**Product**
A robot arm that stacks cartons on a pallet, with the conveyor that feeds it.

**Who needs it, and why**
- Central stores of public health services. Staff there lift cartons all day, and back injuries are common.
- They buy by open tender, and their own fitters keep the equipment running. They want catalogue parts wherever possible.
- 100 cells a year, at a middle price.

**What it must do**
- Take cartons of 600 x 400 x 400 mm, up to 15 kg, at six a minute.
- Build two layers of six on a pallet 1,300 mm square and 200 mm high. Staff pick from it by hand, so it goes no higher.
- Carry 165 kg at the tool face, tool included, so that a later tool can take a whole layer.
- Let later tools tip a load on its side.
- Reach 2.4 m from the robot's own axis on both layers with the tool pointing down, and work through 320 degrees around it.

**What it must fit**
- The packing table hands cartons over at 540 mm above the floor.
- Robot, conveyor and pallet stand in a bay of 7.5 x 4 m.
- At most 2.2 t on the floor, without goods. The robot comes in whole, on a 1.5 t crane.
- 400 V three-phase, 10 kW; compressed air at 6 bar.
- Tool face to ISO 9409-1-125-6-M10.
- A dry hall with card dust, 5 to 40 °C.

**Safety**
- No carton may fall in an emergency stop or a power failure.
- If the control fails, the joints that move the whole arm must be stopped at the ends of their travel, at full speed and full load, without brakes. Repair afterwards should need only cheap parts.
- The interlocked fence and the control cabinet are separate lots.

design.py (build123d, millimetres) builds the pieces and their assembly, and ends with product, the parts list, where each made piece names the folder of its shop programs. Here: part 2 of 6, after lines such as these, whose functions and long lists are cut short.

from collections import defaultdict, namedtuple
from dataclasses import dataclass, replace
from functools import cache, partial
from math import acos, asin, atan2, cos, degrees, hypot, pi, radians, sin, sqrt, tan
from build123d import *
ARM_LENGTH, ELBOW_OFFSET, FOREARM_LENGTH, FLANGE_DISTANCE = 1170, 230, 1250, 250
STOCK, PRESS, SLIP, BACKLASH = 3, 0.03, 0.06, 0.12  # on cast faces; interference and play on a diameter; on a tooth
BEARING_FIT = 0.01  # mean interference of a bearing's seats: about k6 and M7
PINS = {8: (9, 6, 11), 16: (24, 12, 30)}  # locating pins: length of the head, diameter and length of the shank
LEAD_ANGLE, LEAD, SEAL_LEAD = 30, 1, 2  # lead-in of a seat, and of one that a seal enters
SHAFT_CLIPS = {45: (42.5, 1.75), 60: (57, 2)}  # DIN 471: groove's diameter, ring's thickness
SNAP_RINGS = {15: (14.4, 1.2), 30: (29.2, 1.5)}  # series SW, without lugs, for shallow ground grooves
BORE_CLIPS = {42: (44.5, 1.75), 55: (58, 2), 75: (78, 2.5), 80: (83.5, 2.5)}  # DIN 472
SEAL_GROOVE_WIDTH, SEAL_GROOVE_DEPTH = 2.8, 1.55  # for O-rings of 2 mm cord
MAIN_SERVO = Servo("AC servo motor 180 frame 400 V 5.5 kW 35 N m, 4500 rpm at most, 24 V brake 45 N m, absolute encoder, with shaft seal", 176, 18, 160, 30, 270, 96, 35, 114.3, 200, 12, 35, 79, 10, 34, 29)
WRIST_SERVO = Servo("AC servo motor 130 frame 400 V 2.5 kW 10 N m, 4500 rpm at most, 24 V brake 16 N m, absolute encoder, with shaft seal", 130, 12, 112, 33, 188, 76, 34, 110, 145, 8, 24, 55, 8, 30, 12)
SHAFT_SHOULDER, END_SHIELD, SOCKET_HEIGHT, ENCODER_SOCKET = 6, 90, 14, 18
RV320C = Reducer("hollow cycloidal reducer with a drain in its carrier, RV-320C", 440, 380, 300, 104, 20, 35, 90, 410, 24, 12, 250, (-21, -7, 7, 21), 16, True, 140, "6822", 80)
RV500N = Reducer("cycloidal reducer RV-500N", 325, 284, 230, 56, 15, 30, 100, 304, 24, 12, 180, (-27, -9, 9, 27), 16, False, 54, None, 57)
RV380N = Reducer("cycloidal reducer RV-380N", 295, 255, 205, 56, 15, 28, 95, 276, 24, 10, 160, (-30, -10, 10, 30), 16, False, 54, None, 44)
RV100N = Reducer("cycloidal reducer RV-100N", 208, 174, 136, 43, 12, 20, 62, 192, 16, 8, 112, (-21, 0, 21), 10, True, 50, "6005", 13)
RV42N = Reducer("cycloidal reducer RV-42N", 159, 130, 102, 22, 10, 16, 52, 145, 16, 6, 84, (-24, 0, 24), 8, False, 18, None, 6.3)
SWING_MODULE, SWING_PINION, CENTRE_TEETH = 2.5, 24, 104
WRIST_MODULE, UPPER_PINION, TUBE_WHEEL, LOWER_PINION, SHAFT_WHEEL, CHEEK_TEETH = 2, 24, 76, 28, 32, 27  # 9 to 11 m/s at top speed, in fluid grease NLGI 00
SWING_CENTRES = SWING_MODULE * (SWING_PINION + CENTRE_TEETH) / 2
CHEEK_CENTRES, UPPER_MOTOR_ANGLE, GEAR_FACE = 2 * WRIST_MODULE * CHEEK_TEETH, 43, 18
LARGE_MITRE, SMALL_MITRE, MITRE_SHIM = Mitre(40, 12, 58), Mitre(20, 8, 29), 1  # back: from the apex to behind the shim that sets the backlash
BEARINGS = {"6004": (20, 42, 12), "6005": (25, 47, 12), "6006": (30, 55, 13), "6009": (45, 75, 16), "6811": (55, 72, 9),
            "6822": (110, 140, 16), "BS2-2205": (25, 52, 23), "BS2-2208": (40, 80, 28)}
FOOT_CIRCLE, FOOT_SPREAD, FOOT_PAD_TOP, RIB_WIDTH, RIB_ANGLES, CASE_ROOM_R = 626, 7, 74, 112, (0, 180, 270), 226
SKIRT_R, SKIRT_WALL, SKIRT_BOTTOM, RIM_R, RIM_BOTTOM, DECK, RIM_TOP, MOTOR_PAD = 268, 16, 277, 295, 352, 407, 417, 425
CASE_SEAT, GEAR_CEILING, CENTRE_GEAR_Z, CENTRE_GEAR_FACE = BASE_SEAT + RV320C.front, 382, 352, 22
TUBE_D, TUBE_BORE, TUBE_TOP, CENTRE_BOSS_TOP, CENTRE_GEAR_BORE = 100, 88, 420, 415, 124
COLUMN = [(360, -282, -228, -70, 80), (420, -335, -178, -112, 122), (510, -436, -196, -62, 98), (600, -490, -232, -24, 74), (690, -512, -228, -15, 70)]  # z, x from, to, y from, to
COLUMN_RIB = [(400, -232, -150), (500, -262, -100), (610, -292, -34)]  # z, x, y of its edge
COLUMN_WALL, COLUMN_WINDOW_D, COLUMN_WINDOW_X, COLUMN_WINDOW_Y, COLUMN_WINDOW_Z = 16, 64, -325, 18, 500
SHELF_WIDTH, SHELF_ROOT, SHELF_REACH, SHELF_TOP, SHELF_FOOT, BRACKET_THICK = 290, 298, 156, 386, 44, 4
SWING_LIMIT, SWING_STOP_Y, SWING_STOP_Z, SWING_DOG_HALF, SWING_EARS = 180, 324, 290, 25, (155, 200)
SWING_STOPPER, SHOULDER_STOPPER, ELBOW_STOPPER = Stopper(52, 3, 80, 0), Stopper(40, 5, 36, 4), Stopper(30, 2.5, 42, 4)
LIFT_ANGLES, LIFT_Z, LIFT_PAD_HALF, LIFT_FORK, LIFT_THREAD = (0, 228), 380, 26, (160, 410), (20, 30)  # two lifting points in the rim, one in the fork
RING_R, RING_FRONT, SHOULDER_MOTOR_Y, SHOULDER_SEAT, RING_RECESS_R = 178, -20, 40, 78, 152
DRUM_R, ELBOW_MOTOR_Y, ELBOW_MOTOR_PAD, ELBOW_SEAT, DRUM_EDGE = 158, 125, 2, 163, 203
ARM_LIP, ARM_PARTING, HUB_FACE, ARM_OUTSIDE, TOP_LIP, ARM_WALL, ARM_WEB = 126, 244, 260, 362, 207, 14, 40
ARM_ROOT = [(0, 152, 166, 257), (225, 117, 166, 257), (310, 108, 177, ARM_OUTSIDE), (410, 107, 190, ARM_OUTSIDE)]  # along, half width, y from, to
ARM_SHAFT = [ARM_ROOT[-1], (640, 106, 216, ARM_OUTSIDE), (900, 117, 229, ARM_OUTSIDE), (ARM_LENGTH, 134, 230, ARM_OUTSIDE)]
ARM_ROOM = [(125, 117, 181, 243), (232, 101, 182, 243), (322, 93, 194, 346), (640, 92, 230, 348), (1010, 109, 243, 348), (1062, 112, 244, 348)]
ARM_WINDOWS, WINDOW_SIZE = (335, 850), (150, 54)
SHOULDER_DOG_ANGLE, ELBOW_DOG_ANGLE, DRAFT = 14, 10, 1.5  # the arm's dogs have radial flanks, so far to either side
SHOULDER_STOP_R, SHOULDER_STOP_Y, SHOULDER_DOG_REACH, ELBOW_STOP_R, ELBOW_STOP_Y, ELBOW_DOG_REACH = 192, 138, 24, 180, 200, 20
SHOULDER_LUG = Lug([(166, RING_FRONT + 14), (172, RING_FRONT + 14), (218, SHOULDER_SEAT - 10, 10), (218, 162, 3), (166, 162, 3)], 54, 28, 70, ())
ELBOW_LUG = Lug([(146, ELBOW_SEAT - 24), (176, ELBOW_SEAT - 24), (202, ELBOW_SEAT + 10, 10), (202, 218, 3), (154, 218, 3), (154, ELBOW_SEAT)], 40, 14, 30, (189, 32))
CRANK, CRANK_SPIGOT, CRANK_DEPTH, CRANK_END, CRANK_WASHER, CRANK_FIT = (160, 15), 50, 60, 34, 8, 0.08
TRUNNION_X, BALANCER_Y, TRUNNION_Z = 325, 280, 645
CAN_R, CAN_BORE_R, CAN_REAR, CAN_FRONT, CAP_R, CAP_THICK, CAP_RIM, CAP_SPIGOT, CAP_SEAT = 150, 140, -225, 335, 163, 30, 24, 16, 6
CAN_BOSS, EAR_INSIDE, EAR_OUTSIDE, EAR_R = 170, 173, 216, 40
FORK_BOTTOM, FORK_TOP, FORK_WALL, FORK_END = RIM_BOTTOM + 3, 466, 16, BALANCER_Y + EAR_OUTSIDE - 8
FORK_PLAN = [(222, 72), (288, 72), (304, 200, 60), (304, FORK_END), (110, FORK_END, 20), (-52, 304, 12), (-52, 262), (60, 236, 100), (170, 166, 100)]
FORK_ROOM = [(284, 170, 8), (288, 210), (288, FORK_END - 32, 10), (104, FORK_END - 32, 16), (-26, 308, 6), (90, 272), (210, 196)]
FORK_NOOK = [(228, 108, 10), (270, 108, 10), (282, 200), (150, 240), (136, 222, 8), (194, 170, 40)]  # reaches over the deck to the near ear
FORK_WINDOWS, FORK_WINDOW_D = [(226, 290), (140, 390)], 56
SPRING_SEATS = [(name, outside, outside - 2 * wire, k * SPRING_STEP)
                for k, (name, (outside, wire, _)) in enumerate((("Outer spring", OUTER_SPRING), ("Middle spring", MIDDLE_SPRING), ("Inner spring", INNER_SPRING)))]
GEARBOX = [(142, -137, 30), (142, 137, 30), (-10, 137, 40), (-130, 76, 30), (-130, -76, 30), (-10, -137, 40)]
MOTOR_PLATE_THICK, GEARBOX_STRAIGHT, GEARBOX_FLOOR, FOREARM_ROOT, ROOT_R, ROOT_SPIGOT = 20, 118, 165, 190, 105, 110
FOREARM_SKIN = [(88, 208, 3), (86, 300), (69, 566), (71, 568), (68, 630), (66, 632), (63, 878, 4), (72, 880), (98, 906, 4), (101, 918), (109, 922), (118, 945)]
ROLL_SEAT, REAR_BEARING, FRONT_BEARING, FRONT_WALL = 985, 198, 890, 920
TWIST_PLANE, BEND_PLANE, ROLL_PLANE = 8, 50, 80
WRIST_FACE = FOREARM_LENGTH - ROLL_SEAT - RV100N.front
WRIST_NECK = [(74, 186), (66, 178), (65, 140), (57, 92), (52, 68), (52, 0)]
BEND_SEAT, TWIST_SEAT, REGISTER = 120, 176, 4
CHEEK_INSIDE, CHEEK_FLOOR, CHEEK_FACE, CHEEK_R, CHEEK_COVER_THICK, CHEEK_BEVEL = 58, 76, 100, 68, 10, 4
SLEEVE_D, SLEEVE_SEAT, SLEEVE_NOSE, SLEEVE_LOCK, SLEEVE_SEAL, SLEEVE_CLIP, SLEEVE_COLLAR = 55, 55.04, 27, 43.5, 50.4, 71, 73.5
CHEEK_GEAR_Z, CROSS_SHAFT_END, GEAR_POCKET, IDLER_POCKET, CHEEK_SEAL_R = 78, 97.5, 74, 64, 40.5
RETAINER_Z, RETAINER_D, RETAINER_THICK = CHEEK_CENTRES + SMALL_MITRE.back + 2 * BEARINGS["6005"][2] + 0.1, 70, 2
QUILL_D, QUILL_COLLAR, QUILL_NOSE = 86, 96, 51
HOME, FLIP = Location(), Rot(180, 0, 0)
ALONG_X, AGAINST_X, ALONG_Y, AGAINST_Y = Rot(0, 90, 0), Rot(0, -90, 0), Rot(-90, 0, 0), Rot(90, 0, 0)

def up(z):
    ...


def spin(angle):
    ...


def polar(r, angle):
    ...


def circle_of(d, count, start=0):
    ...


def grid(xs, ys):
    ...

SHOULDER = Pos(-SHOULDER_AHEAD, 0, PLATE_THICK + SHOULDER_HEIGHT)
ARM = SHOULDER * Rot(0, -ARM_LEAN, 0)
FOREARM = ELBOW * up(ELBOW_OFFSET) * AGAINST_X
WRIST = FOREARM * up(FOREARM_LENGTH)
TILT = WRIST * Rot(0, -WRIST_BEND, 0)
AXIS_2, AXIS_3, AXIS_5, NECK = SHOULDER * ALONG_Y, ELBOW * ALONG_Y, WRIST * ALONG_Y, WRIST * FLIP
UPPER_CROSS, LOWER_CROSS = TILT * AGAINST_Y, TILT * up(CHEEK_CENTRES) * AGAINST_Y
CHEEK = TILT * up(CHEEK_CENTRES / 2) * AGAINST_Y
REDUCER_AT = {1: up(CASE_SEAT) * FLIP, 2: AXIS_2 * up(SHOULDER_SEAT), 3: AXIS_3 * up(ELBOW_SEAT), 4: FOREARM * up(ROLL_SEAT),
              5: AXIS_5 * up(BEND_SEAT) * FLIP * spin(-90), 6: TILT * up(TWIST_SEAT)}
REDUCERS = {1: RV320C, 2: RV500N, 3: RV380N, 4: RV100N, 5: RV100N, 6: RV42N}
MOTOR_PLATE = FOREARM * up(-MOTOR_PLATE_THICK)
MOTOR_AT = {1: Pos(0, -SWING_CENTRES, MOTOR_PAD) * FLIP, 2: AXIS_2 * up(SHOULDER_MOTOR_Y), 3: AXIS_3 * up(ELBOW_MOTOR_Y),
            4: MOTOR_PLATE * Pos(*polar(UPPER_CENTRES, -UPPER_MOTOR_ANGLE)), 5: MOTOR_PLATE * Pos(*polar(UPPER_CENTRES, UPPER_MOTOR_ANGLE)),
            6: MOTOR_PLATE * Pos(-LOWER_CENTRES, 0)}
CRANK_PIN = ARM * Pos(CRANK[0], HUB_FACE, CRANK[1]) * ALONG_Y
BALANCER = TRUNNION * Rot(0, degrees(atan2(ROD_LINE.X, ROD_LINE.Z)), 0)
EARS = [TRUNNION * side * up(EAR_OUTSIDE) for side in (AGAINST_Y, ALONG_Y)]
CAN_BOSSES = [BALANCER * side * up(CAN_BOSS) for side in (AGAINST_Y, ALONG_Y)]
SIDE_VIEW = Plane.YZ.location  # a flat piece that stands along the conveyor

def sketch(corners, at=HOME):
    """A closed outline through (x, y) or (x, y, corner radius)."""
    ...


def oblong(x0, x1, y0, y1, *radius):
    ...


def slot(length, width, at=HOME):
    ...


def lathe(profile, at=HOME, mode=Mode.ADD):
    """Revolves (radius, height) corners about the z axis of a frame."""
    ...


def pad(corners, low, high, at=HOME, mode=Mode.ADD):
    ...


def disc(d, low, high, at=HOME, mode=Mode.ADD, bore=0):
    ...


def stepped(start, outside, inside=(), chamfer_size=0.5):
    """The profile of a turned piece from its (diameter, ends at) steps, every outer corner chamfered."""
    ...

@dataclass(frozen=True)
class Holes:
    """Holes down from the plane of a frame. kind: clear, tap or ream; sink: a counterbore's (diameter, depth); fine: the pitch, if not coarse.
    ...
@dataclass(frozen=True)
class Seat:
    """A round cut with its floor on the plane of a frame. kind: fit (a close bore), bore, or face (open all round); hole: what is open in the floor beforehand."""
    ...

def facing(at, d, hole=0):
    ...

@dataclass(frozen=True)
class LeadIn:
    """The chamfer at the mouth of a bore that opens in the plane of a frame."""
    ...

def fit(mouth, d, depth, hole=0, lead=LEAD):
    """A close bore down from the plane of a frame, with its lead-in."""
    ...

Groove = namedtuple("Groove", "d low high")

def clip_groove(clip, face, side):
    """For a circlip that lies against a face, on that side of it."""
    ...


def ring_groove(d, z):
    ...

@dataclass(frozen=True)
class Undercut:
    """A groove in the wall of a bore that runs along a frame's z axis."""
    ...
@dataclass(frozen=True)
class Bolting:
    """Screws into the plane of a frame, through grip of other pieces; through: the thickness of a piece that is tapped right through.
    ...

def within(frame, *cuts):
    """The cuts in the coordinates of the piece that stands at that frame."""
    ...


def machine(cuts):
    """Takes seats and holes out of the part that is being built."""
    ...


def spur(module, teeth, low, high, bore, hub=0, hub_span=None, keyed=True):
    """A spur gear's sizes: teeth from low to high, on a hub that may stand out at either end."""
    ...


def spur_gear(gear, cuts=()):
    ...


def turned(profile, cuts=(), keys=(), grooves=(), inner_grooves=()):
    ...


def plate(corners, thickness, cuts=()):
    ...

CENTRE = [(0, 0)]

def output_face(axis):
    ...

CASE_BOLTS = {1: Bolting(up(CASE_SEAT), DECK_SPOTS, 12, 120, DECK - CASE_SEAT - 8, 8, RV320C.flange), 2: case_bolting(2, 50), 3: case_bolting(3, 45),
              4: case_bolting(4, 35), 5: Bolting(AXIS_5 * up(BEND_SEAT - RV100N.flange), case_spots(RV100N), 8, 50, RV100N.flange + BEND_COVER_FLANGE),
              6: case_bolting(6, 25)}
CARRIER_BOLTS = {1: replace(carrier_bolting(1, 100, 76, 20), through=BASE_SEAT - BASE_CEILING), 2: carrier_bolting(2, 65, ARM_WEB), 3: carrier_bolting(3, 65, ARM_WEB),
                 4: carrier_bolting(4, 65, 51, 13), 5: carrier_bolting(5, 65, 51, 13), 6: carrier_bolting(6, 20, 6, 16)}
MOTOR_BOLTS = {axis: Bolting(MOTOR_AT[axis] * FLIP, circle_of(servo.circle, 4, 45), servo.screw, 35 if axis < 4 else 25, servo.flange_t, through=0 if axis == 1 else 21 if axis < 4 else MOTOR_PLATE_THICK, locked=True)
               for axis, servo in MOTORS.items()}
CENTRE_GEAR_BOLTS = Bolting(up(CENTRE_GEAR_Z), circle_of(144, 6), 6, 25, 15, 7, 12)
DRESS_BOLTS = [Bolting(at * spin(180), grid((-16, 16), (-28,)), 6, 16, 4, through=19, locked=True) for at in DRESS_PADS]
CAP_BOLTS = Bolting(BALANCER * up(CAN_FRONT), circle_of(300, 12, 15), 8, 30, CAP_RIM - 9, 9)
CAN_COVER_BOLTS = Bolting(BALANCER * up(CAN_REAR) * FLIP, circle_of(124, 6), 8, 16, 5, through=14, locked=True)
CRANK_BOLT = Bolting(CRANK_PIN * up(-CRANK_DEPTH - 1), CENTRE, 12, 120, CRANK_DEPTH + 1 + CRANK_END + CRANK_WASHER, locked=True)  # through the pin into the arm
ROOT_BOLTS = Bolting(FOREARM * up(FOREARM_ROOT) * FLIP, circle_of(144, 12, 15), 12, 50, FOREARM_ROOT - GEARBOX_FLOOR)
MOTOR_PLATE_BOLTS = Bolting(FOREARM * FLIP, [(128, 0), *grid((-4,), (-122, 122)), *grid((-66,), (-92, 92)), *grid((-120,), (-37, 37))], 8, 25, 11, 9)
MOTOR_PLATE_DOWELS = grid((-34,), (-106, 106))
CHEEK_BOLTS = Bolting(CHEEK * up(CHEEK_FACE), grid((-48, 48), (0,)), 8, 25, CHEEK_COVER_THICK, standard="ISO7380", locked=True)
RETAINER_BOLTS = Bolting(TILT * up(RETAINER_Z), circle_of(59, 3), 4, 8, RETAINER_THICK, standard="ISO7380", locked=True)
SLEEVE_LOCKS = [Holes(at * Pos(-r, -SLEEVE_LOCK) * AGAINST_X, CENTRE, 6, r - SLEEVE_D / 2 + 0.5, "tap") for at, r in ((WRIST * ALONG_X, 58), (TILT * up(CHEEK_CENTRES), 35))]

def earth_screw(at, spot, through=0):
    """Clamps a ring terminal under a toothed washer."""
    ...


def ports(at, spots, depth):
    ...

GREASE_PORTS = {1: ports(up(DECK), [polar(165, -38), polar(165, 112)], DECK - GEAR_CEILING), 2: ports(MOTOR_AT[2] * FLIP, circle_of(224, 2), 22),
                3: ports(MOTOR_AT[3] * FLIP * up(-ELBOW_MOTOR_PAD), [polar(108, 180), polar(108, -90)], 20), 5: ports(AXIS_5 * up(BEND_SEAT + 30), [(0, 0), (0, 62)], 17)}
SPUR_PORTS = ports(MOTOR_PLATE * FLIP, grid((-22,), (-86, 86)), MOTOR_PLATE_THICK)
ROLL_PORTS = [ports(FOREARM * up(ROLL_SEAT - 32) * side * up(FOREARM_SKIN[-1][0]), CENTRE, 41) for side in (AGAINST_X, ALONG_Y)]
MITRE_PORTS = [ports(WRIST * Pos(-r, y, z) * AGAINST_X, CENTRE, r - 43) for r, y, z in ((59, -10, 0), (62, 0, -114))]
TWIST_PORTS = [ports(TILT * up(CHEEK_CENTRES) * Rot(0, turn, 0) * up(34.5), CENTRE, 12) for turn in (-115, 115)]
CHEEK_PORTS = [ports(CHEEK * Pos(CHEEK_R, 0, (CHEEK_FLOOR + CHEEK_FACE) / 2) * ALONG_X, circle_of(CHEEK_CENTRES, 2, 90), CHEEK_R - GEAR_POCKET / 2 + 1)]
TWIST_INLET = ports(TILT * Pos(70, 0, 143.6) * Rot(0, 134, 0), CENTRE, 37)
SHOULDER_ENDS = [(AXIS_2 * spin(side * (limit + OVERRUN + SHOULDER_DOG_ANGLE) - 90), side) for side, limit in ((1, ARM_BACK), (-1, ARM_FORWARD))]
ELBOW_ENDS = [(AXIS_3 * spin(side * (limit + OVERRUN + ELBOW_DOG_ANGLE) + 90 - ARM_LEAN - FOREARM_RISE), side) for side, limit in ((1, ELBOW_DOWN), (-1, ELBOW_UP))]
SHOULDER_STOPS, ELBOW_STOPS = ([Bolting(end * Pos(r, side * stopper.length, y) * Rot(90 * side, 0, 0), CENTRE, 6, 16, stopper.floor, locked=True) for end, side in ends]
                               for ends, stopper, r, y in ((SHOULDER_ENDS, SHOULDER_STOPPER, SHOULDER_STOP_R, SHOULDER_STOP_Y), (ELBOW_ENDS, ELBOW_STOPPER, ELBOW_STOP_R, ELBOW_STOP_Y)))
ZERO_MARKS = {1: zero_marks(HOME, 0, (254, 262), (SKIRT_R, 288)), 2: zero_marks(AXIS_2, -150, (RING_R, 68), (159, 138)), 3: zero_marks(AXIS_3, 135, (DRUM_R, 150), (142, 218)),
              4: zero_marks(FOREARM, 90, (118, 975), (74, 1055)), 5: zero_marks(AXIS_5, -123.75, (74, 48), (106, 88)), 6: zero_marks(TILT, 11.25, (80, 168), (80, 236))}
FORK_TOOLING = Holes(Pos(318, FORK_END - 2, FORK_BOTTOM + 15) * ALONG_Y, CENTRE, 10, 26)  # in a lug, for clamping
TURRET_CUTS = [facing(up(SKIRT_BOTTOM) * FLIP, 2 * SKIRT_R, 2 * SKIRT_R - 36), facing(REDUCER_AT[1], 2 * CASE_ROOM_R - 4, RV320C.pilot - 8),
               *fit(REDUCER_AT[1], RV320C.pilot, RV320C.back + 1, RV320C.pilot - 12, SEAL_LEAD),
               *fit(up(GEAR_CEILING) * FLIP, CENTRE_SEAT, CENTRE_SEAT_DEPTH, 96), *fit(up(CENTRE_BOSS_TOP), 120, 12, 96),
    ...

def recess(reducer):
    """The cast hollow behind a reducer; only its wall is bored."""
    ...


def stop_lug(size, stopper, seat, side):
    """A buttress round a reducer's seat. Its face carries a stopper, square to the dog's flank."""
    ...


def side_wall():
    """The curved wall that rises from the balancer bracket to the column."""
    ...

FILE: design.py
@cache
def turret_skin():
    with BuildPart() as skin:
        lathe([(0, SKIRT_BOTTOM), (SKIRT_R - 1, SKIRT_BOTTOM, 4), (SKIRT_R + 1, RIM_BOTTOM, 6), (RIM_R, RIM_BOTTOM), (RIM_R - 1.5, RIM_TOP, 6), (RIM_R - 16, RIM_TOP, 4),
               (RIM_R - 19, DECK, 4), (82, DECK, 3), (80, CENTRE_BOSS_TOP, 3), (0, CENTRE_BOSS_TOP)])
        loft([sketch(oblong(-half, half, -half, half, 24), Pos(0, -SWING_CENTRES, z)) for z, half in ((DECK - 2, 90), (MOTOR_PAD, 89))])
        loft([sketch(oblong(*span, 22), up(z)) for z, *span in COLUMN])
        loft([sketch(oblong(x - 13, x + 13, y, 0, 8), up(z)) for z, x, y in COLUMN_RIB], ruled=True)
        add(side_wall())
        lathe([(0, -2), (33, -2), (32, 4, 2), (12, 4), (11, 0), (0, 0)], GREASE_PORTS[1].places[0])
        lathe([(0, RING_FRONT), (RING_R - 2, RING_FRONT, 8), (RING_R, SHOULDER_SEAT + STOCK), (0, SHOULDER_SEAT + STOCK)], AXIS_2)
        add([end * stop_lug(SHOULDER_LUG, SHOULDER_STOPPER, SHOULDER_SEAT, side) for end, side in SHOULDER_ENDS])
        lathe([(0, -90), (RING_RECESS_R + 6, -90), (RING_RECESS_R, SHOULDER_MOTOR_Y - STOCK, 12), (0, SHOULDER_MOTOR_Y - STOCK)], AXIS_2, Mode.SUBTRACT)
        lathe(recess(RV500N), REDUCER_AT[2], Mode.SUBTRACT)
        pad(oblong(-36, 36, -8, 68, 8), RING_R - 8, RING_R + 1, SHOULDER)  # rests on the table for boring
        # The balancer's fork stands on a closed box, which takes the far ear's twist into the rim; box and far ear
        pad(FORK_PLAN, FORK_BOTTOM, FORK_TOP)
        for side, foot in ((-1, [(100, DECK + 22, 10), (100, DECK - 5), (222, FORK_BOTTOM + 2)]), (1, [(124, FORK_TOP + 10, 20), (124, FORK_BOTTOM + 2)])):
            web = [*foot, (284, FORK_BOTTOM + 2, 10), (TRUNNION_X + 5, 490, 60), (TRUNNION_X + EAR_R - 6, TRUNNION_Z), (TRUNNION_X - 28, TRUNNION_Z + 20)]
            pad(web, *sorted(-BALANCER_Y - side * y for y in (EAR_INSIDE + 3, EAR_OUTSIDE - 5)), AGAINST_Y)
        pad(oblong(-24, 13, -13, 13, 6), -FORK_TOOLING.depth, 0, FORK_TOOLING.at)
        for ear in EARS:
            disc(2 * EAR_R, EAR_INSIDE - EAR_OUTSIDE, 0, ear)
        pad(oblong(-70, 70, -SHELF_ROOT, -SKIRT_R + 20, 5), SHELF_TOP - SHELF_FOOT, SHELF_TOP)
        pad(oblong(-SWING_DOG_HALF, SWING_DOG_HALF, -SHELF_ROOT, -SKIRT_R + 8, 3), SKIRT_BOTTOM + 4, SHELF_TOP - SHELF_FOOT)  # the swing stop's dog
        for angle in LIFT_ANGLES:  # flats for the hoist rings
            drafts = [(z, (LIFT_Z - z) * tan(radians(DRAFT))) for z in (RIM_BOTTOM, DECK)]
            loft([sketch(oblong(RIM_R - 10, RIM_R + 2 + draft, -LIFT_PAD_HALF - draft, LIFT_PAD_HALF + draft, 2), spin(angle) * up(z)) for z, draft in drafts])
    return skin.part


@cache
def turret_room():
    """The gear room of axis 1, open below and through the deck."""
    with BuildPart() as room:
        pilot = RV320C.pilot / 2 - STOCK
        skirt = SKIRT_R - SKIRT_WALL
        lathe([(0, SKIRT_BOTTOM - 40), (skirt - 2, SKIRT_BOTTOM - 40), (skirt, SKIRT_BOTTOM), (skirt + 1, GEAR_CEILING + 4, 10), (CASE_ROOM_R - 1, GEAR_CEILING + 4, 10), (CASE_ROOM_R - 3, CASE_SEAT - STOCK),
               (pilot, CASE_SEAT - STOCK), (pilot - 2, GEAR_CEILING, 8), (50, GEAR_CEILING), (49, CENTRE_BOSS_TOP + 25), (0, CENTRE_BOSS_TOP + 25)])
        lathe([(0, -30), (37, -30), (40, 98, 4), (0, 98)], MOTOR_AT[1])  # round the pinion
    return room.part


@cache
def column_room():
    """The column's hollow, which the harness enters from the rear and leaves at the far side."""
    with BuildPart() as room:
        rows = [(412, -302, -200, -90, 100), (490, -392, -210, -54, 86), (560, -444, -232, -20, 66), (670, -484, -252, 2, 52)]
        loft([sketch(oblong(*span, COLUMN_WALL), up(z)) for z, *span in rows], ruled=True)
        disc(2 * RING_R - 8, -100, 100, AXIS_2, Mode.SUBTRACT)
        disc(COLUMN_WINDOW_D, -240, -150, Pos(0, COLUMN_WINDOW_Y, COLUMN_WINDOW_Z) * ALONG_X)
        disc(COLUMN_WINDOW_D, 50, 140, Pos(COLUMN_WINDOW_X, 0, COLUMN_WINDOW_Z) * ALONG_Y)
    return room.part


@cache
def fork_room():
    """The box's hollow, with its two core windows underneath."""
    with BuildPart() as room:
        pad(FORK_ROOM, FORK_BOTTOM + FORK_WALL, FORK_TOP - FORK_WALL)
        pad(FORK_NOOK, DECK, FORK_TOP - FORK_WALL)
        for spot in FORK_WINDOWS:
            disc(FORK_WINDOW_D, FORK_BOTTOM - 50, FORK_TOP - FORK_WALL, Pos(*spot))
    return room.part


def make_turret():
    with BuildPart() as turret:
        add(turret_skin())
        add([turret_room(), column_room(), fork_room()], mode=Mode.SUBTRACT)
        machine(TURRET_CUTS)
    return turret.part


# ================================================================ Upper arm
ARM_PORTS = [ports(output_face(axis) * up(ARM_WEB), CENTRE, ARM_WEB) for axis in (2, 3)]  # grease outlets
ARM_TOOLING = [Holes(ARM * Pos(0, y, z) * ALONG_Y, circle_of(d, 2, 90), 10, depth)  # for clamping and for pressing the arm off
               for y, z, d, depth in ((HUB_FACE, 0, 276, 87), (ARM_OUTSIDE + 2, ARM_LENGTH, 240, 111))]
UPPER_ARM_CUTS = within(ARM, *[cut for axis, lip, outside in ((2, ARM_LIP - SHOULDER_SEAT, HUB_FACE - SHOULDER_SEAT), (3, TOP_LIP - ELBOW_SEAT, ARM_OUTSIDE + 2 - ELBOW_SEAT))
                               for cut in (*fit(output_face(axis) * FLIP * up(REGISTER), REDUCERS[axis].carrier, REGISTER),
                                           Seat(output_face(axis) * up(ARM_WEB), REDUCERS[axis].post_circle + 32, STOCK + 1, kind="bore"), CARRIER_BOLTS[axis].clear)],
                        facing(CRANK_PIN, 70), *fit(CRANK_PIN, CRANK_SPIGOT, CRANK_DEPTH + 1, CRANK_SPIGOT - 11), *ARM_PORTS, *ARM_TOOLING, *[bolts.tapped for bolts in (CRANK_BOLT, *DRESS_BOLTS)],
                        ZERO_MARKS[2][1], ZERO_MARKS[3][1])


def arm_section(z, half, inside, outside):
    """Widest at the parting, with draft to either side."""
    near, far = (half - abs(y - ARM_PARTING) * tan(radians(DRAFT)) for y in (inside, outside))
    return sketch([(-near, inside, 12), (near, inside, 12), (half, ARM_PARTING), (far, outside, 12), (-far, outside, 12), (-half, ARM_PARTING)], up(z))


def stop_dog(angle, r, middle, reach, root, rim):
    """A wedge about the y axis, which reaches so far past a stopper's middle. It is tied to a hub, and relieved to pass over a rim; both as (radius, height)."""
    sections = []
    for z in (middle - reach, root[1]):
        draft = (z - middle) * tan(radians(DRAFT))
        flank = [(y * tan(radians(angle)) + draft, y + way * draft, 3) for y, way in ((root[0], -1), (r + reach, 1))]
        sections.append(sketch(flank + [(-x, y, corner) for x, y, corner in flank[::-1]], up(z)))
    with BuildPart() as dog:
        loft(sections, ruled=True)
        lathe([(0, middle - reach), (rim[0] + 1, middle - reach), (*rim, 3), (0, rim[1])], mode=Mode.SUBTRACT)
    return dog.part

@cache
def upper_arm_skin():
    with BuildPart() as skin:
        loft([arm_section(*row) for row in ARM_ROOT], ruled=True)
        loft([arm_section(*row) for row in ARM_SHAFT])
        top = up(ARM_LENGTH) * ALONG_Y
        lathe([(0, ARM_LIP), (158, ARM_LIP, 4), (161, ARM_PARTING), (160.5, HUB_FACE, 10), (0, HUB_FACE)], ALONG_Y)
        lathe([(0, TOP_LIP), (141, TOP_LIP, 3), (142, ARM_PARTING), (139, ARM_OUTSIDE + 2, 14), (0, ARM_OUTSIDE + 2)], top)
        lathe([(0, ARM_ROOT[0][2]), (42, ARM_ROOT[0][2], 10), (44, ARM_PARTING), (43.5, HUB_FACE, 4), (0, HUB_FACE)], Pos(CRANK[0], 0, CRANK[1]) * ALONG_Y)
        add(ALONG_Y * spin(180) * stop_dog(SHOULDER_DOG_ANGLE, SHOULDER_STOP_R, SHOULDER_STOP_Y, SHOULDER_DOG_REACH, (142, 170), (166, ARM_LIP + 5)))
        add(top * stop_dog(ELBOW_DOG_ANGLE, ELBOW_STOP_R, ELBOW_STOP_Y, ELBOW_DOG_REACH, (134, ARM_PARTING - 2), (DRUM_R + 4, TOP_LIP + 4)))
        for reducer, seat, at in ((RV500N, SHOULDER_SEAT, ALONG_Y), (RV380N, ELBOW_SEAT, top)):
            face, room, pocket = seat + reducer.front, reducer.pilot / 2 + 4, reducer.post_circle / 2 + (36 if reducer is RV500N else 28)
            lathe([(0, face - 80), (room + 2, face - 80), (room, face - REGISTER, 3), (0, face - REGISTER)], at, Mode.SUBTRACT)
            lathe([(0, face + ARM_WEB + STOCK), (pocket, face + ARM_WEB + STOCK, 6), (pocket + 3, face + 130), (0, face + 130)], at, Mode.SUBTRACT)
    return skin.part


@cache
def upper_arm_room():
    """The hollow, with its two core windows."""
    with BuildPart() as room:
        loft([sketch(oblong(-half, half, inside, outside, 10), up(z)) for z, half, inside, outside in ARM_ROOM], ruled=True)
        for z, d in ((0, 326), (ARM_LENGTH, 292)):
            disc(d, 0, ARM_OUTSIDE, up(z) * ALONG_Y, Mode.SUBTRACT)
        for z in ARM_WINDOWS:
            loft([slot(WINDOW_SIZE[0] + draft, WINDOW_SIZE[1] + draft, Pos(0, y, z) * ALONG_Y * spin(90)) for y, draft in ((140, -4), (256, 2))])
    return room.part


def make_upper_arm():
    with BuildPart() as arm:
        add(upper_arm_skin())
        add(upper_arm_room(), mode=Mode.SUBTRACT)
        machine(UPPER_ARM_CUTS)
    return arm.part


# ================================================================ Elbow housing and motor plate
ELBOW_DRUM = FOREARM.inverse() * AXIS_3
ROOT_DOWEL = [(-96, 0)]
SIDE_PAD = FOREARM * Pos(20, -141, 150) * AGAINST_Y
SIDE_BRACKET_BOLTS = Bolting(SIDE_PAD, grid((-32, 32), (-70,)), 8, 16, 4, locked=True)
JUNCTION_AT, JUNCTION_BOX, GLAND_LENGTH, TRUNK_PLUG_LENGTH = FOREARM * Pos(10, 161, 185) * ALONG_Y, (120, 160, 60), 20, 34
LEAD_LANES, LEAD_LEVELS = {3: (-44, -10), 6: (-13, 10), 4: (16, 28), 5: (45, 46)}, {"power": 43, "encoder": 16}  # across the box, at the gland and behind it; above its foot
TRUNK_PLUGS, TOOL_GLAND, EARTH_GLAND = {"power": (-16, 26), "signal": (-16, -20), "air": (-16, -58)}, (40, 20), (16, 20)
JUNCTION_BOLTS = Bolting(JUNCTION_AT, grid((-68, 68), (38, 68)), 6, 16, 5, locked=True)
ELBOW_EARTH = earth_screw(JUNCTION_AT, (85, 62))
USER_PADS, USER_PAD_TOP = (36, 96), 147
USER_HOLES = [Holes(FOREARM * Pos(USER_PAD_TOP, 0, z) * SIDE_VIEW, grid((-50, 50), (0,)), 10, 13, "tap", False) for z in USER_PADS]
LEVEL_PORTS = [ports(FOREARM * Pos(x, -y, 48) * AGAINST_Y, CENTRE, depth) for x, y, depth in ((64, 137, 24), (-18, 135, 40))]
ELBOW_HOUSING_CUTS = within(FOREARM, facing(FOREARM * up(FOREARM_ROOT), 2 * ROOT_R + 8, ROOT_SPIGOT - 12), *fit(FOREARM * up(FOREARM_ROOT), ROOT_SPIGOT, FOREARM_ROOT - GEARBOX_FLOOR + STOCK + 1, ROOT_SPIGOT - 10),
                            Seat(FOREARM * up(GEARBOX_FLOOR) * FLIP, 166, STOCK + 1, ROOT_SPIGOT - 10, "bore"),
                            Seat(REDUCER_AT[3], RV380N.d + 5, DRUM_EDGE - ELBOW_SEAT + 1, RV380N.pilot - 10, "bore"), *fit(REDUCER_AT[3], RV380N.pilot, RV380N.back + 1, RV380N.pilot - 10, SEAL_LEAD),
                            Seat(MOTOR_AT[3] * up(-STOCK - 1), MAIN_SERVO.pilot, 27, 104), LeadIn(MOTOR_AT[3] * FLIP, MAIN_SERVO.pilot), *USER_HOLES, *LEVEL_PORTS, ZERO_MARKS[3][0],
                            ROOT_BOLTS.clear, Holes(FOREARM * up(FOREARM_ROOT), ROOT_DOWEL, 8, 10, "ream", False), MOTOR_PLATE_BOLTS.tapped, Holes(FOREARM * FLIP, MOTOR_PLATE_DOWELS, PINS[8][1], 12, "ream", False),
                            CASE_BOLTS[3].tapped, MOTOR_BOLTS[3].tapped, GREASE_PORTS[3], SIDE_BRACKET_BOLTS.tapped, JUNCTION_BOLTS.tapped, ELBOW_EARTH.tapped,
                            *[bolts.tapped for bolts in ELBOW_STOPS])


def gearbox_section(z, share, rounding=0):
    """The gearbox's outline, drawn that share of the way in to a hexagon round the forearm's root."""
    hexagon = [polar(ROOT_R / cos(radians(30)), angle) for angle in (-30, 30, 90, 150, 210, 270)]
    return sketch([(x + (hx - x) * share, y + (hy - y) * share, rounding or r) for (x, y, r), (hx, hy) in zip(GEARBOX, hexagon)], up(z))


@cache
def elbow_skin():
    with BuildPart() as skin:
        loft([gearbox_section(0, 0), gearbox_section(GEARBOX_STRAIGHT, 0.14), gearbox_section(FOREARM_ROOT - 14, 0.9, 90), gearbox_section(FOREARM_ROOT, 1, ROOT_R - 3)], ruled=True)
        web, half = ELBOW_MOTOR_Y + ELBOW_MOTOR_PAD, MAIN_SERVO.flange / 2
        lathe([(0, web), (132, web), (DRUM_R, web + 12, 20), (DRUM_R, DRUM_EDGE, 3), (0, DRUM_EDGE)], ELBOW_DRUM)
        pad(oblong(-half, half, -half, half, 16), ELBOW_MOTOR_Y, web, ELBOW_DRUM)  # faced for the motor's flange and O-ring
        # The neck that carries the gearbox on the drum, ahead of the motor
        loft([sketch(oblong(y0, y1, z0, z1, 10), Pos(x, 0, 0) * SIDE_VIEW) for x, y0, y1, z0, z1 in ((-136, 84, 160, 4, 122), (-60, 40, 158, 4, 140), (30, 100, 134, 4, 112))], ruled=True)
        add([FOREARM.inverse() * end * stop_lug(ELBOW_LUG, ELBOW_STOPPER, ELBOW_SEAT, side) for end, side in ELBOW_ENDS])
        pad(oblong(-48, 48, -90, -45, 8), -22, 0, FOREARM.inverse() * SIDE_PAD)
        pad(oblong(-78, 95, 28, 78, 8), -25, 0, FOREARM.inverse() * JUNCTION_AT)
        pad(oblong(-48, 92, 36, 78, 8), -65, -25, FOREARM.inverse() * JUNCTION_AT)
        lathe([(0, 34), (19, 34, 10), (23, 180), (0, 180)], Pos(-86, 111), Mode.SUBTRACT)  # lightens the neck
        lathe(recess(RV380N), FOREARM.inverse() * REDUCER_AT[3], Mode.SUBTRACT)
        for port in within(FOREARM, *LEVEL_PORTS):
            disc(20, -14, 0, port.at)
        for z in USER_PADS:  # for a user's equipment
            extrude(slot(130, 34, Pos(USER_PAD_TOP, 0, z) * SIDE_VIEW), -19)
    return skin.part


@cache
def elbow_room():
    """The room of the three spur pairs, open at both ends."""
    with BuildPart() as room:
        lathe([(0, -40), (102, -40), (100, 52), (88, GEARBOX_FLOOR - STOCK, 4), (ROOT_SPIGOT / 2 - STOCK, GEARBOX_FLOOR - STOCK), (ROOT_SPIGOT / 2 - STOCK - 2, FOREARM_ROOT + 40), (0, FOREARM_ROOT + 40)])
        for axis, r, depth in ((4, 51, ROLL_PLANE + 34), (5, 51, ROLL_PLANE + 34), (6, 37, BEND_PLANE + 4)):
            lathe([(0, -20), (r + 2, -20), (r, depth + MOTOR_PLATE_THICK, 12), (0, depth + MOTOR_PLATE_THICK)], FOREARM.inverse() * MOTOR_AT[axis])
    return room.part


def make_elbow_housing():
    with BuildPart() as housing:
        add(elbow_skin())
        add(elbow_room(), mode=Mode.SUBTRACT)
        machine(ELBOW_HOUSING_CUTS)
    return housing.part


MOTOR_PLATE_CUTS = within(MOTOR_PLATE, *[cut for axis in (4, 5, 6) for cut in (*fit(MOTOR_AT[axis] * FLIP, WRIST_SERVO.pilot, MOTOR_PLATE_THICK + 0.5, 106), MOTOR_BOLTS[axis].tapped)],
                          MOTOR_PLATE_BOLTS.clear, SPUR_PORTS, Holes(MOTOR_PLATE * FLIP, MOTOR_PLATE_DOWELS, 8, MOTOR_PLATE_THICK, "ream"))


def make_motor_plate():
    return plate(GEARBOX, MOTOR_PLATE_THICK, MOTOR_PLATE_CUTS)


# ================================================================ Forearm
FOREARM_PADS = [(300, 96, 60), (362, 92, 96), (540, 88, 104), (762, 84, 104)]  # along, height, length across
PAD_BOLTS = [Bolting(FOREARM * Pos(height, 0, z) * SIDE_VIEW, grid((-36, 36), (0,)), 6, 12, 3, locked=True) for z, height, _ in FOREARM_PADS[1:]]
SPARE_PAD_HOLES = Holes(FOREARM * Pos(FOREARM_PADS[0][1], 0, FOREARM_PADS[0][0]) * SIDE_VIEW, grid((-19, 19), (0,)), 6, 11, "tap", False)
FOREARM_NOSE, FOREARM_DOWEL = FOREARM_ROOT - 8, Holes(FOREARM * up(FOREARM_ROOT) * FLIP, ROOT_DOWEL, PINS[8][1], 18, "ream")
# The rear bearing locates the roll tube: a circlip holds it, and its seat is still tight 60 K above the shop's temperature. Its clearance is C4, for what the two fits take off.
# The front one floats as the aluminium grows, and an O-ring keeps it from creeping
_, FRONT_SEAT, TUBE_BEARING_WIDTH = BEARINGS["6009"]
REAR_SEAT, FLOAT = FRONT_SEAT - 0.05, 1
FOREARM_GROOVES = [clip_groove(BORE_CLIPS[FRONT_SEAT], REAR_BEARING, -1), ring_groove(FRONT_SEAT + 2 * SEAL_GROOVE_DEPTH, FRONT_BEARING + TUBE_BEARING_WIDTH / 2)]
FOREARM_CUTS = within(FOREARM, facing(FOREARM * up(FOREARM_NOSE) * FLIP, ROOT_SPIGOT + 12, 56), *fit(FOREARM * up(FOREARM_NOSE) * FLIP, REAR_SEAT, REAR_BEARING + TUBE_BEARING_WIDTH - FOREARM_NOSE, 60, SEAL_LEAD),
                      facing(REDUCER_AT[4], 244, RV100N.pilot - 24), *fit(REDUCER_AT[4], RV100N.pilot, RV100N.back + 1, 150, SEAL_LEAD),
                      *fit(FOREARM * up(FRONT_WALL), FRONT_SEAT, FRONT_WALL - FRONT_BEARING + FLOAT, 60, SEAL_LEAD),
                      ROOT_BOLTS.tapped, CASE_BOLTS[4].tapped, FOREARM_DOWEL, *ROLL_PORTS, *[bolts.tapped for bolts in PAD_BOLTS], SPARE_PAD_HOLES, ZERO_MARKS[4][0])


@cache
def forearm_skin():
    with BuildPart() as skin:
        spigot = (ROOT_SPIGOT - SLIP) / 2
        lathe([(0, FOREARM_NOSE), (spigot - 1, FOREARM_NOSE), (spigot, FOREARM_NOSE + 1), (spigot, FOREARM_ROOT), (ROOT_R, FOREARM_ROOT), (ROOT_R, FOREARM_ROOT + 15, 3),
               *FOREARM_SKIN, (FOREARM_SKIN[-1][0], ROLL_SEAT), (0, ROLL_SEAT)])
        for z, height, length in FOREARM_PADS:
            loft([slot(length + draft, 22 + draft, Pos(x, 0, z) * SIDE_VIEW) for x, draft in ((height - 52, 3), (height, 0))])
    return skin.part


@cache
def forearm_room():
    with BuildPart() as room:
        lathe([(0, 130), (32, 132), (32, 226), (73, 232, 10), (72, 300), (55, 568), (50, 876, 8), (32, 878), (32, FRONT_WALL), (66, FRONT_WALL, 6), (78, 945), (78, ROLL_SEAT + 50), (0, ROLL_SEAT + 53)])
    return room.part


def make_forearm():
    with BuildPart() as forearm:
        add(forearm_skin())
        add(forearm_room(), mode=Mode.SUBTRACT)
        machine(FOREARM_CUTS)
        for groove in FOREARM_GROOVES:
            disc(*groove, mode=Mode.SUBTRACT)
    return forearm.part


# ================================================================ Wrist body and tilt housing
BEND_FACE, BARREL_END = BEND_SEAT - RV100N.front, CHEEK_INSIDE - 3
WRIST_BODY_CUTS = within(WRIST, facing(NECK * up(WRIST_FACE + REGISTER), 156, 74), *fit(NECK * up(WRIST_FACE + REGISTER), RV100N.carrier, REGISTER, 76),
                         Seat(NECK * up(WRIST_FACE - 5), QUILL_COLLAR + 1, 5, 76, "bore"), *fit(NECK * up(WRIST_FACE - 5), QUILL_D, 43, 76),
                         facing(AXIS_5 * up(BEND_FACE + REGISTER), 156, 78), *fit(AXIS_5 * up(BEND_FACE + REGISTER), RV100N.carrier, REGISTER, 80),
                         facing(WRIST * AGAINST_Y * up(BARREL_END), 112, 42), *fit(WRIST * AGAINST_Y * up(BARREL_END), SLEEVE_SEAT, BARREL_END - SLEEVE_NOSE, 44, SEAL_LEAD),
                         CARRIER_BOLTS[4].tapped, CARRIER_BOLTS[5].tapped, SLEEVE_LOCKS[0], *MITRE_PORTS, ZERO_MARKS[4][1], ZERO_MARKS[5][0])


@cache
def wrist_body_skin():
    with BuildPart() as skin:
        lathe([(0, WRIST_FACE + REGISTER), (74, WRIST_FACE + REGISTER), *[(r, z, 4 if z > 150 else 80) for r, z in WRIST_NECK[:-1]], WRIST_NECK[-1], (0, 0)], FLIP)
        lathe([(0, -BARREL_END), (50, -BARREL_END), (59, -36, 20), (59, 14, 20), (74, 36, 6), (74, BEND_FACE + REGISTER), (0, BEND_FACE + REGISTER)], ALONG_Y)
        lathe([(0, -10), (5.5, -10), (5, 0), (0, 0)], WRIST.inverse() * SLEEVE_LOCKS[0].at)  # a flat for the drill to start on
    return skin.part


@cache
def wrist_body_room():
    with BuildPart() as room:
        lathe([(0, 29.5), (44, 29.5), (44, WRIST_FACE - 48), (QUILL_D / 2 - STOCK, WRIST_FACE - 43), (QUILL_D / 2 - STOCK, WRIST_FACE + 50), (0, WRIST_FACE + 52)], FLIP)
        lathe([(0, -BARREL_END - 36), (24, -BARREL_END - 35), (24, -24), (43.5, -24, 4), (43.5, BEND_FACE + 45), (0, BEND_FACE + 47)], ALONG_Y)
    return room.part


def make_wrist_body():
    with BuildPart() as wrist_body:
        add(wrist_body_skin())
        add(wrist_body_room(), mode=Mode.SUBTRACT)
        machine(WRIST_BODY_CUTS)
    return wrist_body.part


RING_CHEEK = (BEND_FACE + REGISTER + 3, BEND_SEAT - RV100N.flange)
TILT_TOOLING = [Holes(CASE_BOLTS[5].at, circle_of(RV100N.circle, 2, 78.75) + circle_of(RV100N.circle, 2, 101.25), 6, RING_CHEEK[1] - RING_CHEEK[0]),
                Holes(REDUCER_AT[6], circle_of(RV42N.circle, 2, 33.75) + circle_of(RV42N.circle, 2, -33.75), 6, 34)]  # for clamping and jacking
CHEEK_SEAL, IDLER_SHANK = (SLEEVE_D, 63, 5), 12
# The bend reducer alone locates axis 5. The bearing in the other cheek floats by more than the 1.1 that the lengths between them may stray, and an O-ring keeps it from creeping
(_, CHEEK_SEAT, CHEEK_BEARING_WIDTH), CHEEK_FLOAT = BEARINGS["6811"], 1.5
CHEEK_SEAT_FLOOR, CHEEK_RING_Z = SLEEVE_COLLAR - CHEEK_BEARING_WIDTH - CHEEK_FLOAT, SLEEVE_COLLAR - CHEEK_BEARING_WIDTH / 2
TILT_HOUSING_CUTS = within(TILT, facing(CASE_BOLTS[5].at, 220, RV100N.pilot - 12), *fit(CASE_BOLTS[5].at, RV100N.pilot, RING_CHEEK[1] - RING_CHEEK[0] + 1, RV100N.pilot - 10),
                           *[Seat(at * up(CHEEK_FLOOR), d, CHEEK_FACE - CHEEK_FLOOR, hole, "bore") for at, d, hole in ((UPPER_CROSS, GEAR_POCKET, 36), (LOWER_CROSS, GEAR_POCKET, 36), (CHEEK, IDLER_POCKET, 2))],
                           *fit(UPPER_CROSS * up(CHEEK_FLOOR), CHEEK_SEAT, CHEEK_FLOOR - CHEEK_SEAT_FLOOR, 54), *fit(UPPER_CROSS * up(CHEEK_SEAT_FLOOR), CHEEK_SEAL[1], CHEEK_SEAL[2] + 1, 54, LEAD / 2),
                           Undercut(UPPER_CROSS, *ring_groove(CHEEK_SEAT + 2 * SEAL_GROOVE_DEPTH, CHEEK_RING_Z)), TWIST_INLET,
                           Seat(LOWER_CROSS * up(SLEEVE_COLLAR), 62, CHEEK_FLOOR - SLEEVE_COLLAR, 36, "bore"), *fit(LOWER_CROSS * up(SLEEVE_COLLAR), SLEEVE_SEAT, SLEEVE_COLLAR - SLEEVE_NOSE + 1, 42),
                           facing(REDUCER_AT[6], 164, RV42N.pilot - 6), *fit(REDUCER_AT[6], RV42N.pilot, RV42N.back + 1, RV42N.pilot - 10, SEAL_LEAD),
                           Seat(RETAINER_BOLTS.at, RETAINER_D + 4, 4, 38, "bore"), *fit(RETAINER_BOLTS.at, BEARINGS["6005"][1] - BEARING_FIT, RETAINER_Z - CHEEK_CENTRES - SMALL_MITRE.back, 38),
                           Seat(TILT * up(CHEEK_CENTRES + 10), 44, 19, 38, "bore"), Holes(CHEEK * up(CHEEK_FLOOR), CENTRE, IDLER_SHANK, CHEEK_FLOOR - CHEEK_INSIDE, "ream"),
                           CASE_BOLTS[5].tapped, CASE_BOLTS[6].tapped, CHEEK_BOLTS.tapped, RETAINER_BOLTS.tapped, SLEEVE_LOCKS[1], *TWIST_PORTS, *CHEEK_PORTS, *TILT_TOOLING, ZERO_MARKS[5][1], ZERO_MARKS[6][0])


@cache
def tilt_housing_skin():
    with BuildPart() as skin:
        lathe([(0, CHEEK_CENTRES - 6), (30, CHEEK_CENTRES - 6), (80, 154, 8), (80, TWIST_SEAT), (0, TWIST_SEAT)])
        lathe([(0, RING_CHEEK[0]), (98, RING_CHEEK[0]), (106, RING_CHEEK[0] + 10, 6), (106, RING_CHEEK[1]), (0, RING_CHEEK[1])], ALONG_Y)
        loft([sketch(oblong(-half, half, y0, y1, 8), up(z)) for z, half, y0, y1 in ((62, 76, 68, 96), (112, 60, 60, 95), (162, 38, 24, 66))], ruled=True)
        extrude(slot(CHEEK_CENTRES + 2 * CHEEK_R, 2 * CHEEK_R, TILT.inverse() * CHEEK * up(CHEEK_INSIDE) * spin(90)), CHEEK_FACE - CHEEK_INSIDE)
        lathe([(0, -32), (34, -32, 14), (35, CHEEK_INSIDE + 2), (0, CHEEK_INSIDE + 2)], TILT.inverse() * LOWER_CROSS)
        lathe(recess(RV42N), up(TWIST_SEAT), Mode.SUBTRACT)
        split(bisect_by=Plane.XY.offset(-104.5))  # a flat to stand on for boring
    return skin.part


@cache
def tilt_housing_room():
    with BuildPart() as room:
        lathe([(0, -24), (24, -24, 4), (24, CHEEK_FACE + 10), (0, CHEEK_FACE + 10)], TILT.inverse() * LOWER_CROSS)
        disc(40, CHEEK_CENTRES, TWIST_SEAT + 10)
    return room.part


def make_tilt_housing():
    with BuildPart() as housing:
        add(tilt_housing_skin())
        add(tilt_housing_room(), mode=Mode.SUBTRACT)
        machine(TILT_HOUSING_CUTS)
    return housing.part


# ================================================================ Balancer castings
CAN_VENTS = [Holes(BALANCER * way * up(CAN_R), [(-60, 190 * side), (-60, -270 * side)], 6, 28) for way, side in ((ALONG_Y, 1), (AGAINST_Y, -1))]  # breathers
CAN_MOUTH, (TRUNNION_D, TRUNNION_SEAT, TRUNNION_WIDTH) = 2 * CAN_BORE_R + 4, BEARINGS["BS2-2205"]  # the bearings are sealed and greased for life
BALANCER_CAN_CUTS = within(BALANCER, facing(CAP_BOLTS.at, 2 * CAP_R + 8, 2 * CAN_BORE_R - 8), *fit(CAP_BOLTS.at, CAN_MOUTH, CAP_SPIGOT + 2, 2 * CAN_BORE_R - 2),
                           facing(CAN_COVER_BOLTS.at, 164, 90),
                           *[cut for boss in CAN_BOSSES for cut in (facing(boss, 84), *fit(boss, TRUNNION_SEAT - BEARING_FIT, TRUNNION_WIDTH), Seat(boss * up(-TRUNNION_WIDTH - 1), 45, 1, kind="bore"))],
                           CAP_BOLTS.tapped, CAN_COVER_BOLTS.tapped, *CAN_VENTS)

@cache
def balancer_can_skin():
    with BuildPart() as skin:
        lathe([(0, CAN_REAR), (78, CAN_REAR), (CAN_R - 22, CAN_REAR + 2), (CAN_R - 19, CAN_REAR + 5), (CAN_R, CAN_REAR + 6, 12),
               (CAN_R, CAN_FRONT - 52), (CAN_R + 4, CAN_FRONT - 49), (CAN_R + 4, CAN_FRONT - 31.5, 3), (CAP_R, CAN_FRONT - 30, 4), (CAP_R, CAN_FRONT), (0, CAN_FRONT)])
        for side in (ALONG_Y, AGAINST_Y):
            lathe([(0, CAN_R - 20), (44, CAN_R - 20), (37, CAN_BOSS), (0, CAN_BOSS)], side)
    return skin.part


@cache
def balancer_can_room():
    with BuildPart() as room:
        lathe([(0, CAN_REAR - 62), (48, CAN_REAR - 60), (48, CAN_REAR + 14), (CAN_BORE_R, CAN_REAR + 14, 6), (CAN_BORE_R, CAN_FRONT + 80), (0, CAN_FRONT + 85)])
    return room.part


def make_balancer_can():
    with BuildPart() as can:
        add(balancer_can_skin())
        add(balancer_can_room(), mode=Mode.SUBTRACT)
        machine(BALANCER_CAN_CUTS)
    return can.part


CAP_HUB, CAP_PARTING, GUIDE_SEAT, ROD_BUSH_D = (-10, CAP_THICK + 10), 14, 60, 48
BALANCER_CAP_CUTS = [facing(up(CAP_HUB[1]), 90), *fit(up(CAP_HUB[1]), GUIDE_SEAT, CAP_HUB[1] - CAP_HUB[0] + STOCK + 0.5), facing(up(CAP_HUB[0]) * FLIP, 96, GUIDE_SEAT - 4),
                     LeadIn(up(CAP_HUB[0]) * FLIP, GUIDE_SEAT), *within(CAP_BOLTS.at, CAP_BOLTS.clear)]


@cache
def balancer_cap_skin():
    with BuildPart() as skin:
        spigot = (CAN_MOUTH - 2 * SLIP) / 2
        floors = [(outside / 2, z - CAP_SEAT) for _, outside, _, z in SPRING_SEATS[::-1]]
        pockets = [corner for (r, floor), (_, mouth) in zip(floors, floors[1:] + [(0, -CAP_SPIGOT)]) for corner in ((r + 1.5, floor), (r + 2, mouth))]
        # The rim is bevelled, so that it clears the upper arm while the shoulder's rear stopper folds.
        lathe([(0, CAP_HUB[0]), (43, CAP_HUB[0]), (44, floors[0][1], 5), *pockets, (spigot, -CAP_SPIGOT), (spigot, 0), (CAP_R - 0.5, 0), (CAP_R, CAP_PARTING), (CAP_R - 4, CAP_RIM),
               (CAN_BORE_R, CAP_RIM), (CAN_BORE_R - 8, CAP_THICK), (42, CAP_THICK, 4), (40, CAP_HUB[1]), (0, CAP_HUB[1])])
    return skin.part


def make_balancer_cap():
    with BuildPart() as cap:
        add(balancer_cap_skin())
        machine(BALANCER_CAP_CUTS)
    return cap.part


# ================================================================ Gears and shafts
MOTOR_SHAFT_END = WRIST_SERVO.shaft_l + 1
SWING_PINION_GEAR = spur(SWING_MODULE, SWING_PINION, MOTOR_PAD - CENTRE_GEAR_Z - CENTRE_GEAR_FACE - 2, MAIN_SERVO.shaft_l + 1, MAIN_SERVO.shaft, 50, (SHAFT_SHOULDER, MAIN_SERVO.shaft_l + 1))
CENTRE_GEAR = spur(SWING_MODULE, CENTRE_TEETH, 0, CENTRE_GEAR_FACE, CENTRE_GEAR_BORE, keyed=False)
CENTRE_GEAR_CUTS = within(CENTRE_GEAR_BOLTS.at, CENTRE_GEAR_BOLTS.clear)
ROLL_PINION, BEND_PINION, TWIST_PINION = (spur(WRIST_MODULE, teeth, low, low + GEAR_FACE, WRIST_SERVO.shaft, 40, (SHAFT_SHOULDER, max(low + GEAR_FACE, MOTOR_SHAFT_END)))
                                          for teeth, low in ((UPPER_PINION, MOTOR_PLATE_THICK + ROLL_PLANE), (UPPER_PINION, MOTOR_PLATE_THICK + BEND_PLANE), (LOWER_PINION, MOTOR_PLATE_THICK + TWIST_PLANE)))
# The three wheels slide onto their keys by hand, H7 on h5, and circlips hold them.
WHEEL_PLAY, ROLL_WHEEL_HUB, BEND_WHEEL_HUB, BEND_TUBE_END, THRUST_WASHER = 0.02, (0, 42), (-12, GEAR_FACE), 33, 2
ROLL_WHEEL = spur(WRIST_MODULE, TUBE_WHEEL, 0, GEAR_FACE, 45 + WHEEL_PLAY, 64, ROLL_WHEEL_HUB)
BEND_WHEEL = spur(WRIST_MODULE, TUBE_WHEEL, 0, GEAR_FACE, 30 + WHEEL_PLAY, 48, BEND_WHEEL_HUB)
TWIST_WHEEL = spur(WRIST_MODULE, SHAFT_WHEEL, 0, GEAR_FACE, 15 + WHEEL_PLAY, 30, (0, BEND_TUBE_END - TWIST_PLANE - THRUST_WASHER - MITRE_SHIM))
CHEEK_GEAR = spur(WRIST_MODULE, CHEEK_TEETH, 0, CROSS_SHAFT_END - CHEEK_GEAR_Z, 20 + BEARING_FIT - PRESS)
CHEEK_IDLER = spur(WRIST_MODULE, CHEEK_TEETH, 0, CROSS_SHAFT_END - CHEEK_GEAR_Z, 21, keyed=False)

# A long shaft is drawn tube, or induction-hardened shafting where needles run on it, with ground seats; its lengths are those ahead of the elbow.
# stock: outside and bore as drawn; outside, inside: (diameter, ends at) steps; keys: (diameter, middle, length)
Shaft = namedtuple("Shaft", "stock start outside inside grooves keys chamfer", defaults=[0.5])
ROLL_HUB, NEEDLE_WIDTH, FRONT_NEEDLE, ROLL_TUBE_END = (-50, -16), 12, 916, ROLL_PLANE - 7
ROLL_TUBE_NOSE, BEND_TUBE_NOSE, TWIST_SHAFT_NOSE = ROLL_SEAT + ROLL_HUB[1], FOREARM_LENGTH - SMALL_MITRE.back - THRUST_WASHER, FOREARM_LENGTH - 15
ROLL_CLIPS = [(ROLL_PLANE, -1), (ROLL_PLANE + ROLL_WHEEL_HUB[1], 1), (REAR_BEARING, -1), (FRONT_BEARING + TUBE_BEARING_WIDTH, 1)]  # face, side
BEND_CLIPS = [(BEND_PLANE + BEND_WHEEL_HUB[0], -1), (BEND_PLANE + GEAR_FACE, 1), (FOREARM_LENGTH - LARGE_MITRE.back - 2 * BEARINGS["6006"][2], -1)]
# A lip seal lies inboard of each needle bearing. Each bearing runs in the grease of its own end, and the gaps between the shafts stay dry.
TUBE_SEAL, SHAFT_SEAL, NEEDLE_SEAT = (30, 37, 4), (15, 21, 3), NEEDLE_WIDTH + 5
# The twist shaft's mitre gear is pressed against a shoulder, and a shim at the rear wheel leaves the shaft 0.05 to 0.1 of end float.
TWIST_SEAT_D, TWIST_SHOULDER = 14, FOREARM_LENGTH - SMALL_MITRE.back + MITRE_SHIM
MITRE_SQUEEZE = 0.02  # what the mitre gear's press fit takes off the needle bearing's seat under it
# A bush steadies the twist shaft at mid-length, and the roll tube carries the bend tube at both of its ends: they first whirl at 4700 rpm or above, and run at 3240 at most.
STEADY_AT, STEADY_LENGTH, STEADY_CORD = 616, 20, 1
TWIST_CLIPS = [(TWIST_PLANE, -1), (STEADY_AT - 0.2, -1), (STEADY_AT + STEADY_LENGTH + 0.2, 1)]
ROLL_TUBE = Shaft((50, 36), ROLL_TUBE_END, [(45, ROLL_CLIPS[1][0]), (45 + BEARING_FIT, REAR_BEARING + TUBE_BEARING_WIDTH), (50, FRONT_BEARING), (45 + BEARING_FIT, ROLL_TUBE_NOSE)],
                  [(37, ROLL_TUBE_END + NEEDLE_SEAT), (36, FRONT_NEEDLE + NEEDLE_WIDTH - NEEDLE_SEAT), (37, FRONT_NEEDLE + NEEDLE_WIDTH), (37.2, ROLL_TUBE_NOSE)],
                  [clip_groove(SHAFT_CLIPS[45], *clip) for clip in ROLL_CLIPS], [(45, ROLL_PLANE + 23, 32), (45, ROLL_TUBE_NOSE - 17, 25)])
BEND_STOCK = (25.4 * 19 / 16, 25.4 * 19 / 16 - 2 * 5)  # an inch size, which leaves just grinding stock
BEND_TUBE = Shaft(BEND_STOCK, BEND_TUBE_END, [(30, BEND_CLIPS[2][0]), (30 + BEARING_FIT, BEND_TUBE_NOSE)],
                  [(21, BEND_TUBE_END + NEEDLE_SEAT), (BEND_STOCK[1], BEND_TUBE_NOSE - NEEDLE_SEAT), (21 + MITRE_SQUEEZE, BEND_TUBE_NOSE)],
                  [clip_groove(SNAP_RINGS[30], *clip) for clip in BEND_CLIPS], [(30, BEND_PLANE + 3, 25), (30, BEND_TUBE_NOSE - 14, 22)])
TWIST_SHAFT = Shaft((15, 0), TWIST_PLANE - 4, [(15, TWIST_SHOULDER), (TWIST_SEAT_D, TWIST_SHAFT_NOSE)], [],
                    [clip_groove(SNAP_RINGS[15], *clip) for clip in TWIST_CLIPS], [(15, TWIST_PLANE + 11.5, 20), (TWIST_SEAT_D, TWIST_SHAFT_NOSE - 7, 10)], 0.2)


def make_swing_pinion():
    return spur_gear(SWING_PINION_GEAR)


def make_centre_gear():
    return spur_gear(CENTRE_GEAR, CENTRE_GEAR_CUTS)


def make_roll_pinion():
    return spur_gear(ROLL_PINION)


def make_bend_pinion():
    return spur_gear(BEND_PINION)


def make_twist_pinion():
    return spur_gear(TWIST_PINION)


def make_roll_wheel():
    return spur_gear(ROLL_WHEEL)


def make_bend_wheel():
    return spur_gear(BEND_WHEEL)


def make_twist_wheel():
    return spur_gear(TWIST_WHEEL)


def make_cheek_gear():
    return spur_gear(CHEEK_GEAR)


def make_cheek_idler():
    return spur_gear(CHEEK_IDLER)


def long_shaft(shaft):
    return turned(stepped(shaft.start, shaft.outside, shaft.inside, shaft.chamfer), keys=shaft.keys, grooves=shaft.grooves)


def make_roll_tube():
    return long_shaft(ROLL_TUBE)


def make_bend_tube():
    return long_shaft(BEND_TUBE)


def make_twist_shaft():
    return long_shaft(TWIST_SHAFT)


STEADY_BUSH = stepped(0, [(BEND_TUBE.stock[1] - 0.3, STEADY_LENGTH)], [(TWIST_SHAFT.stock[0] + SLIP, STEADY_LENGTH)], 0.3)
STEADY_GROOVES = [Groove(BEND_TUBE.stock[1] - 1.6 * STEADY_CORD, z - 0.7, z + 0.7) for z in (4, STEADY_LENGTH - 4)]  # its O-rings centre it in the drawn bore
CROSS_SHAFT = stepped(15, [(15, SMALL_MITRE.back), (20 + BEARING_FIT, SMALL_MITRE.back + 12), (25, SLEEVE_CLIP - 12), (20 + BEARING_FIT, CROSS_SHAFT_END)])
CROSS_KEYS = [(15, 22, 10), (20, 87.5, 16)]
GEAR_SPACER = stepped(SLEEVE_CLIP, [(26, CHEEK_GEAR_Z)], [(20.1, CHEEK_GEAR_Z)])
IDLER_PIN = stepped(CHEEK_INSIDE, [(IDLER_SHANK + PRESS, CHEEK_FLOOR), (15, CHEEK_FACE - 0.2)])
LOCK_DEPTH, LOCK_OFFSET = 2, 0.75  # the set screw's cone bears on the inner flank of a V groove, and so draws the sleeve onto its shoulder
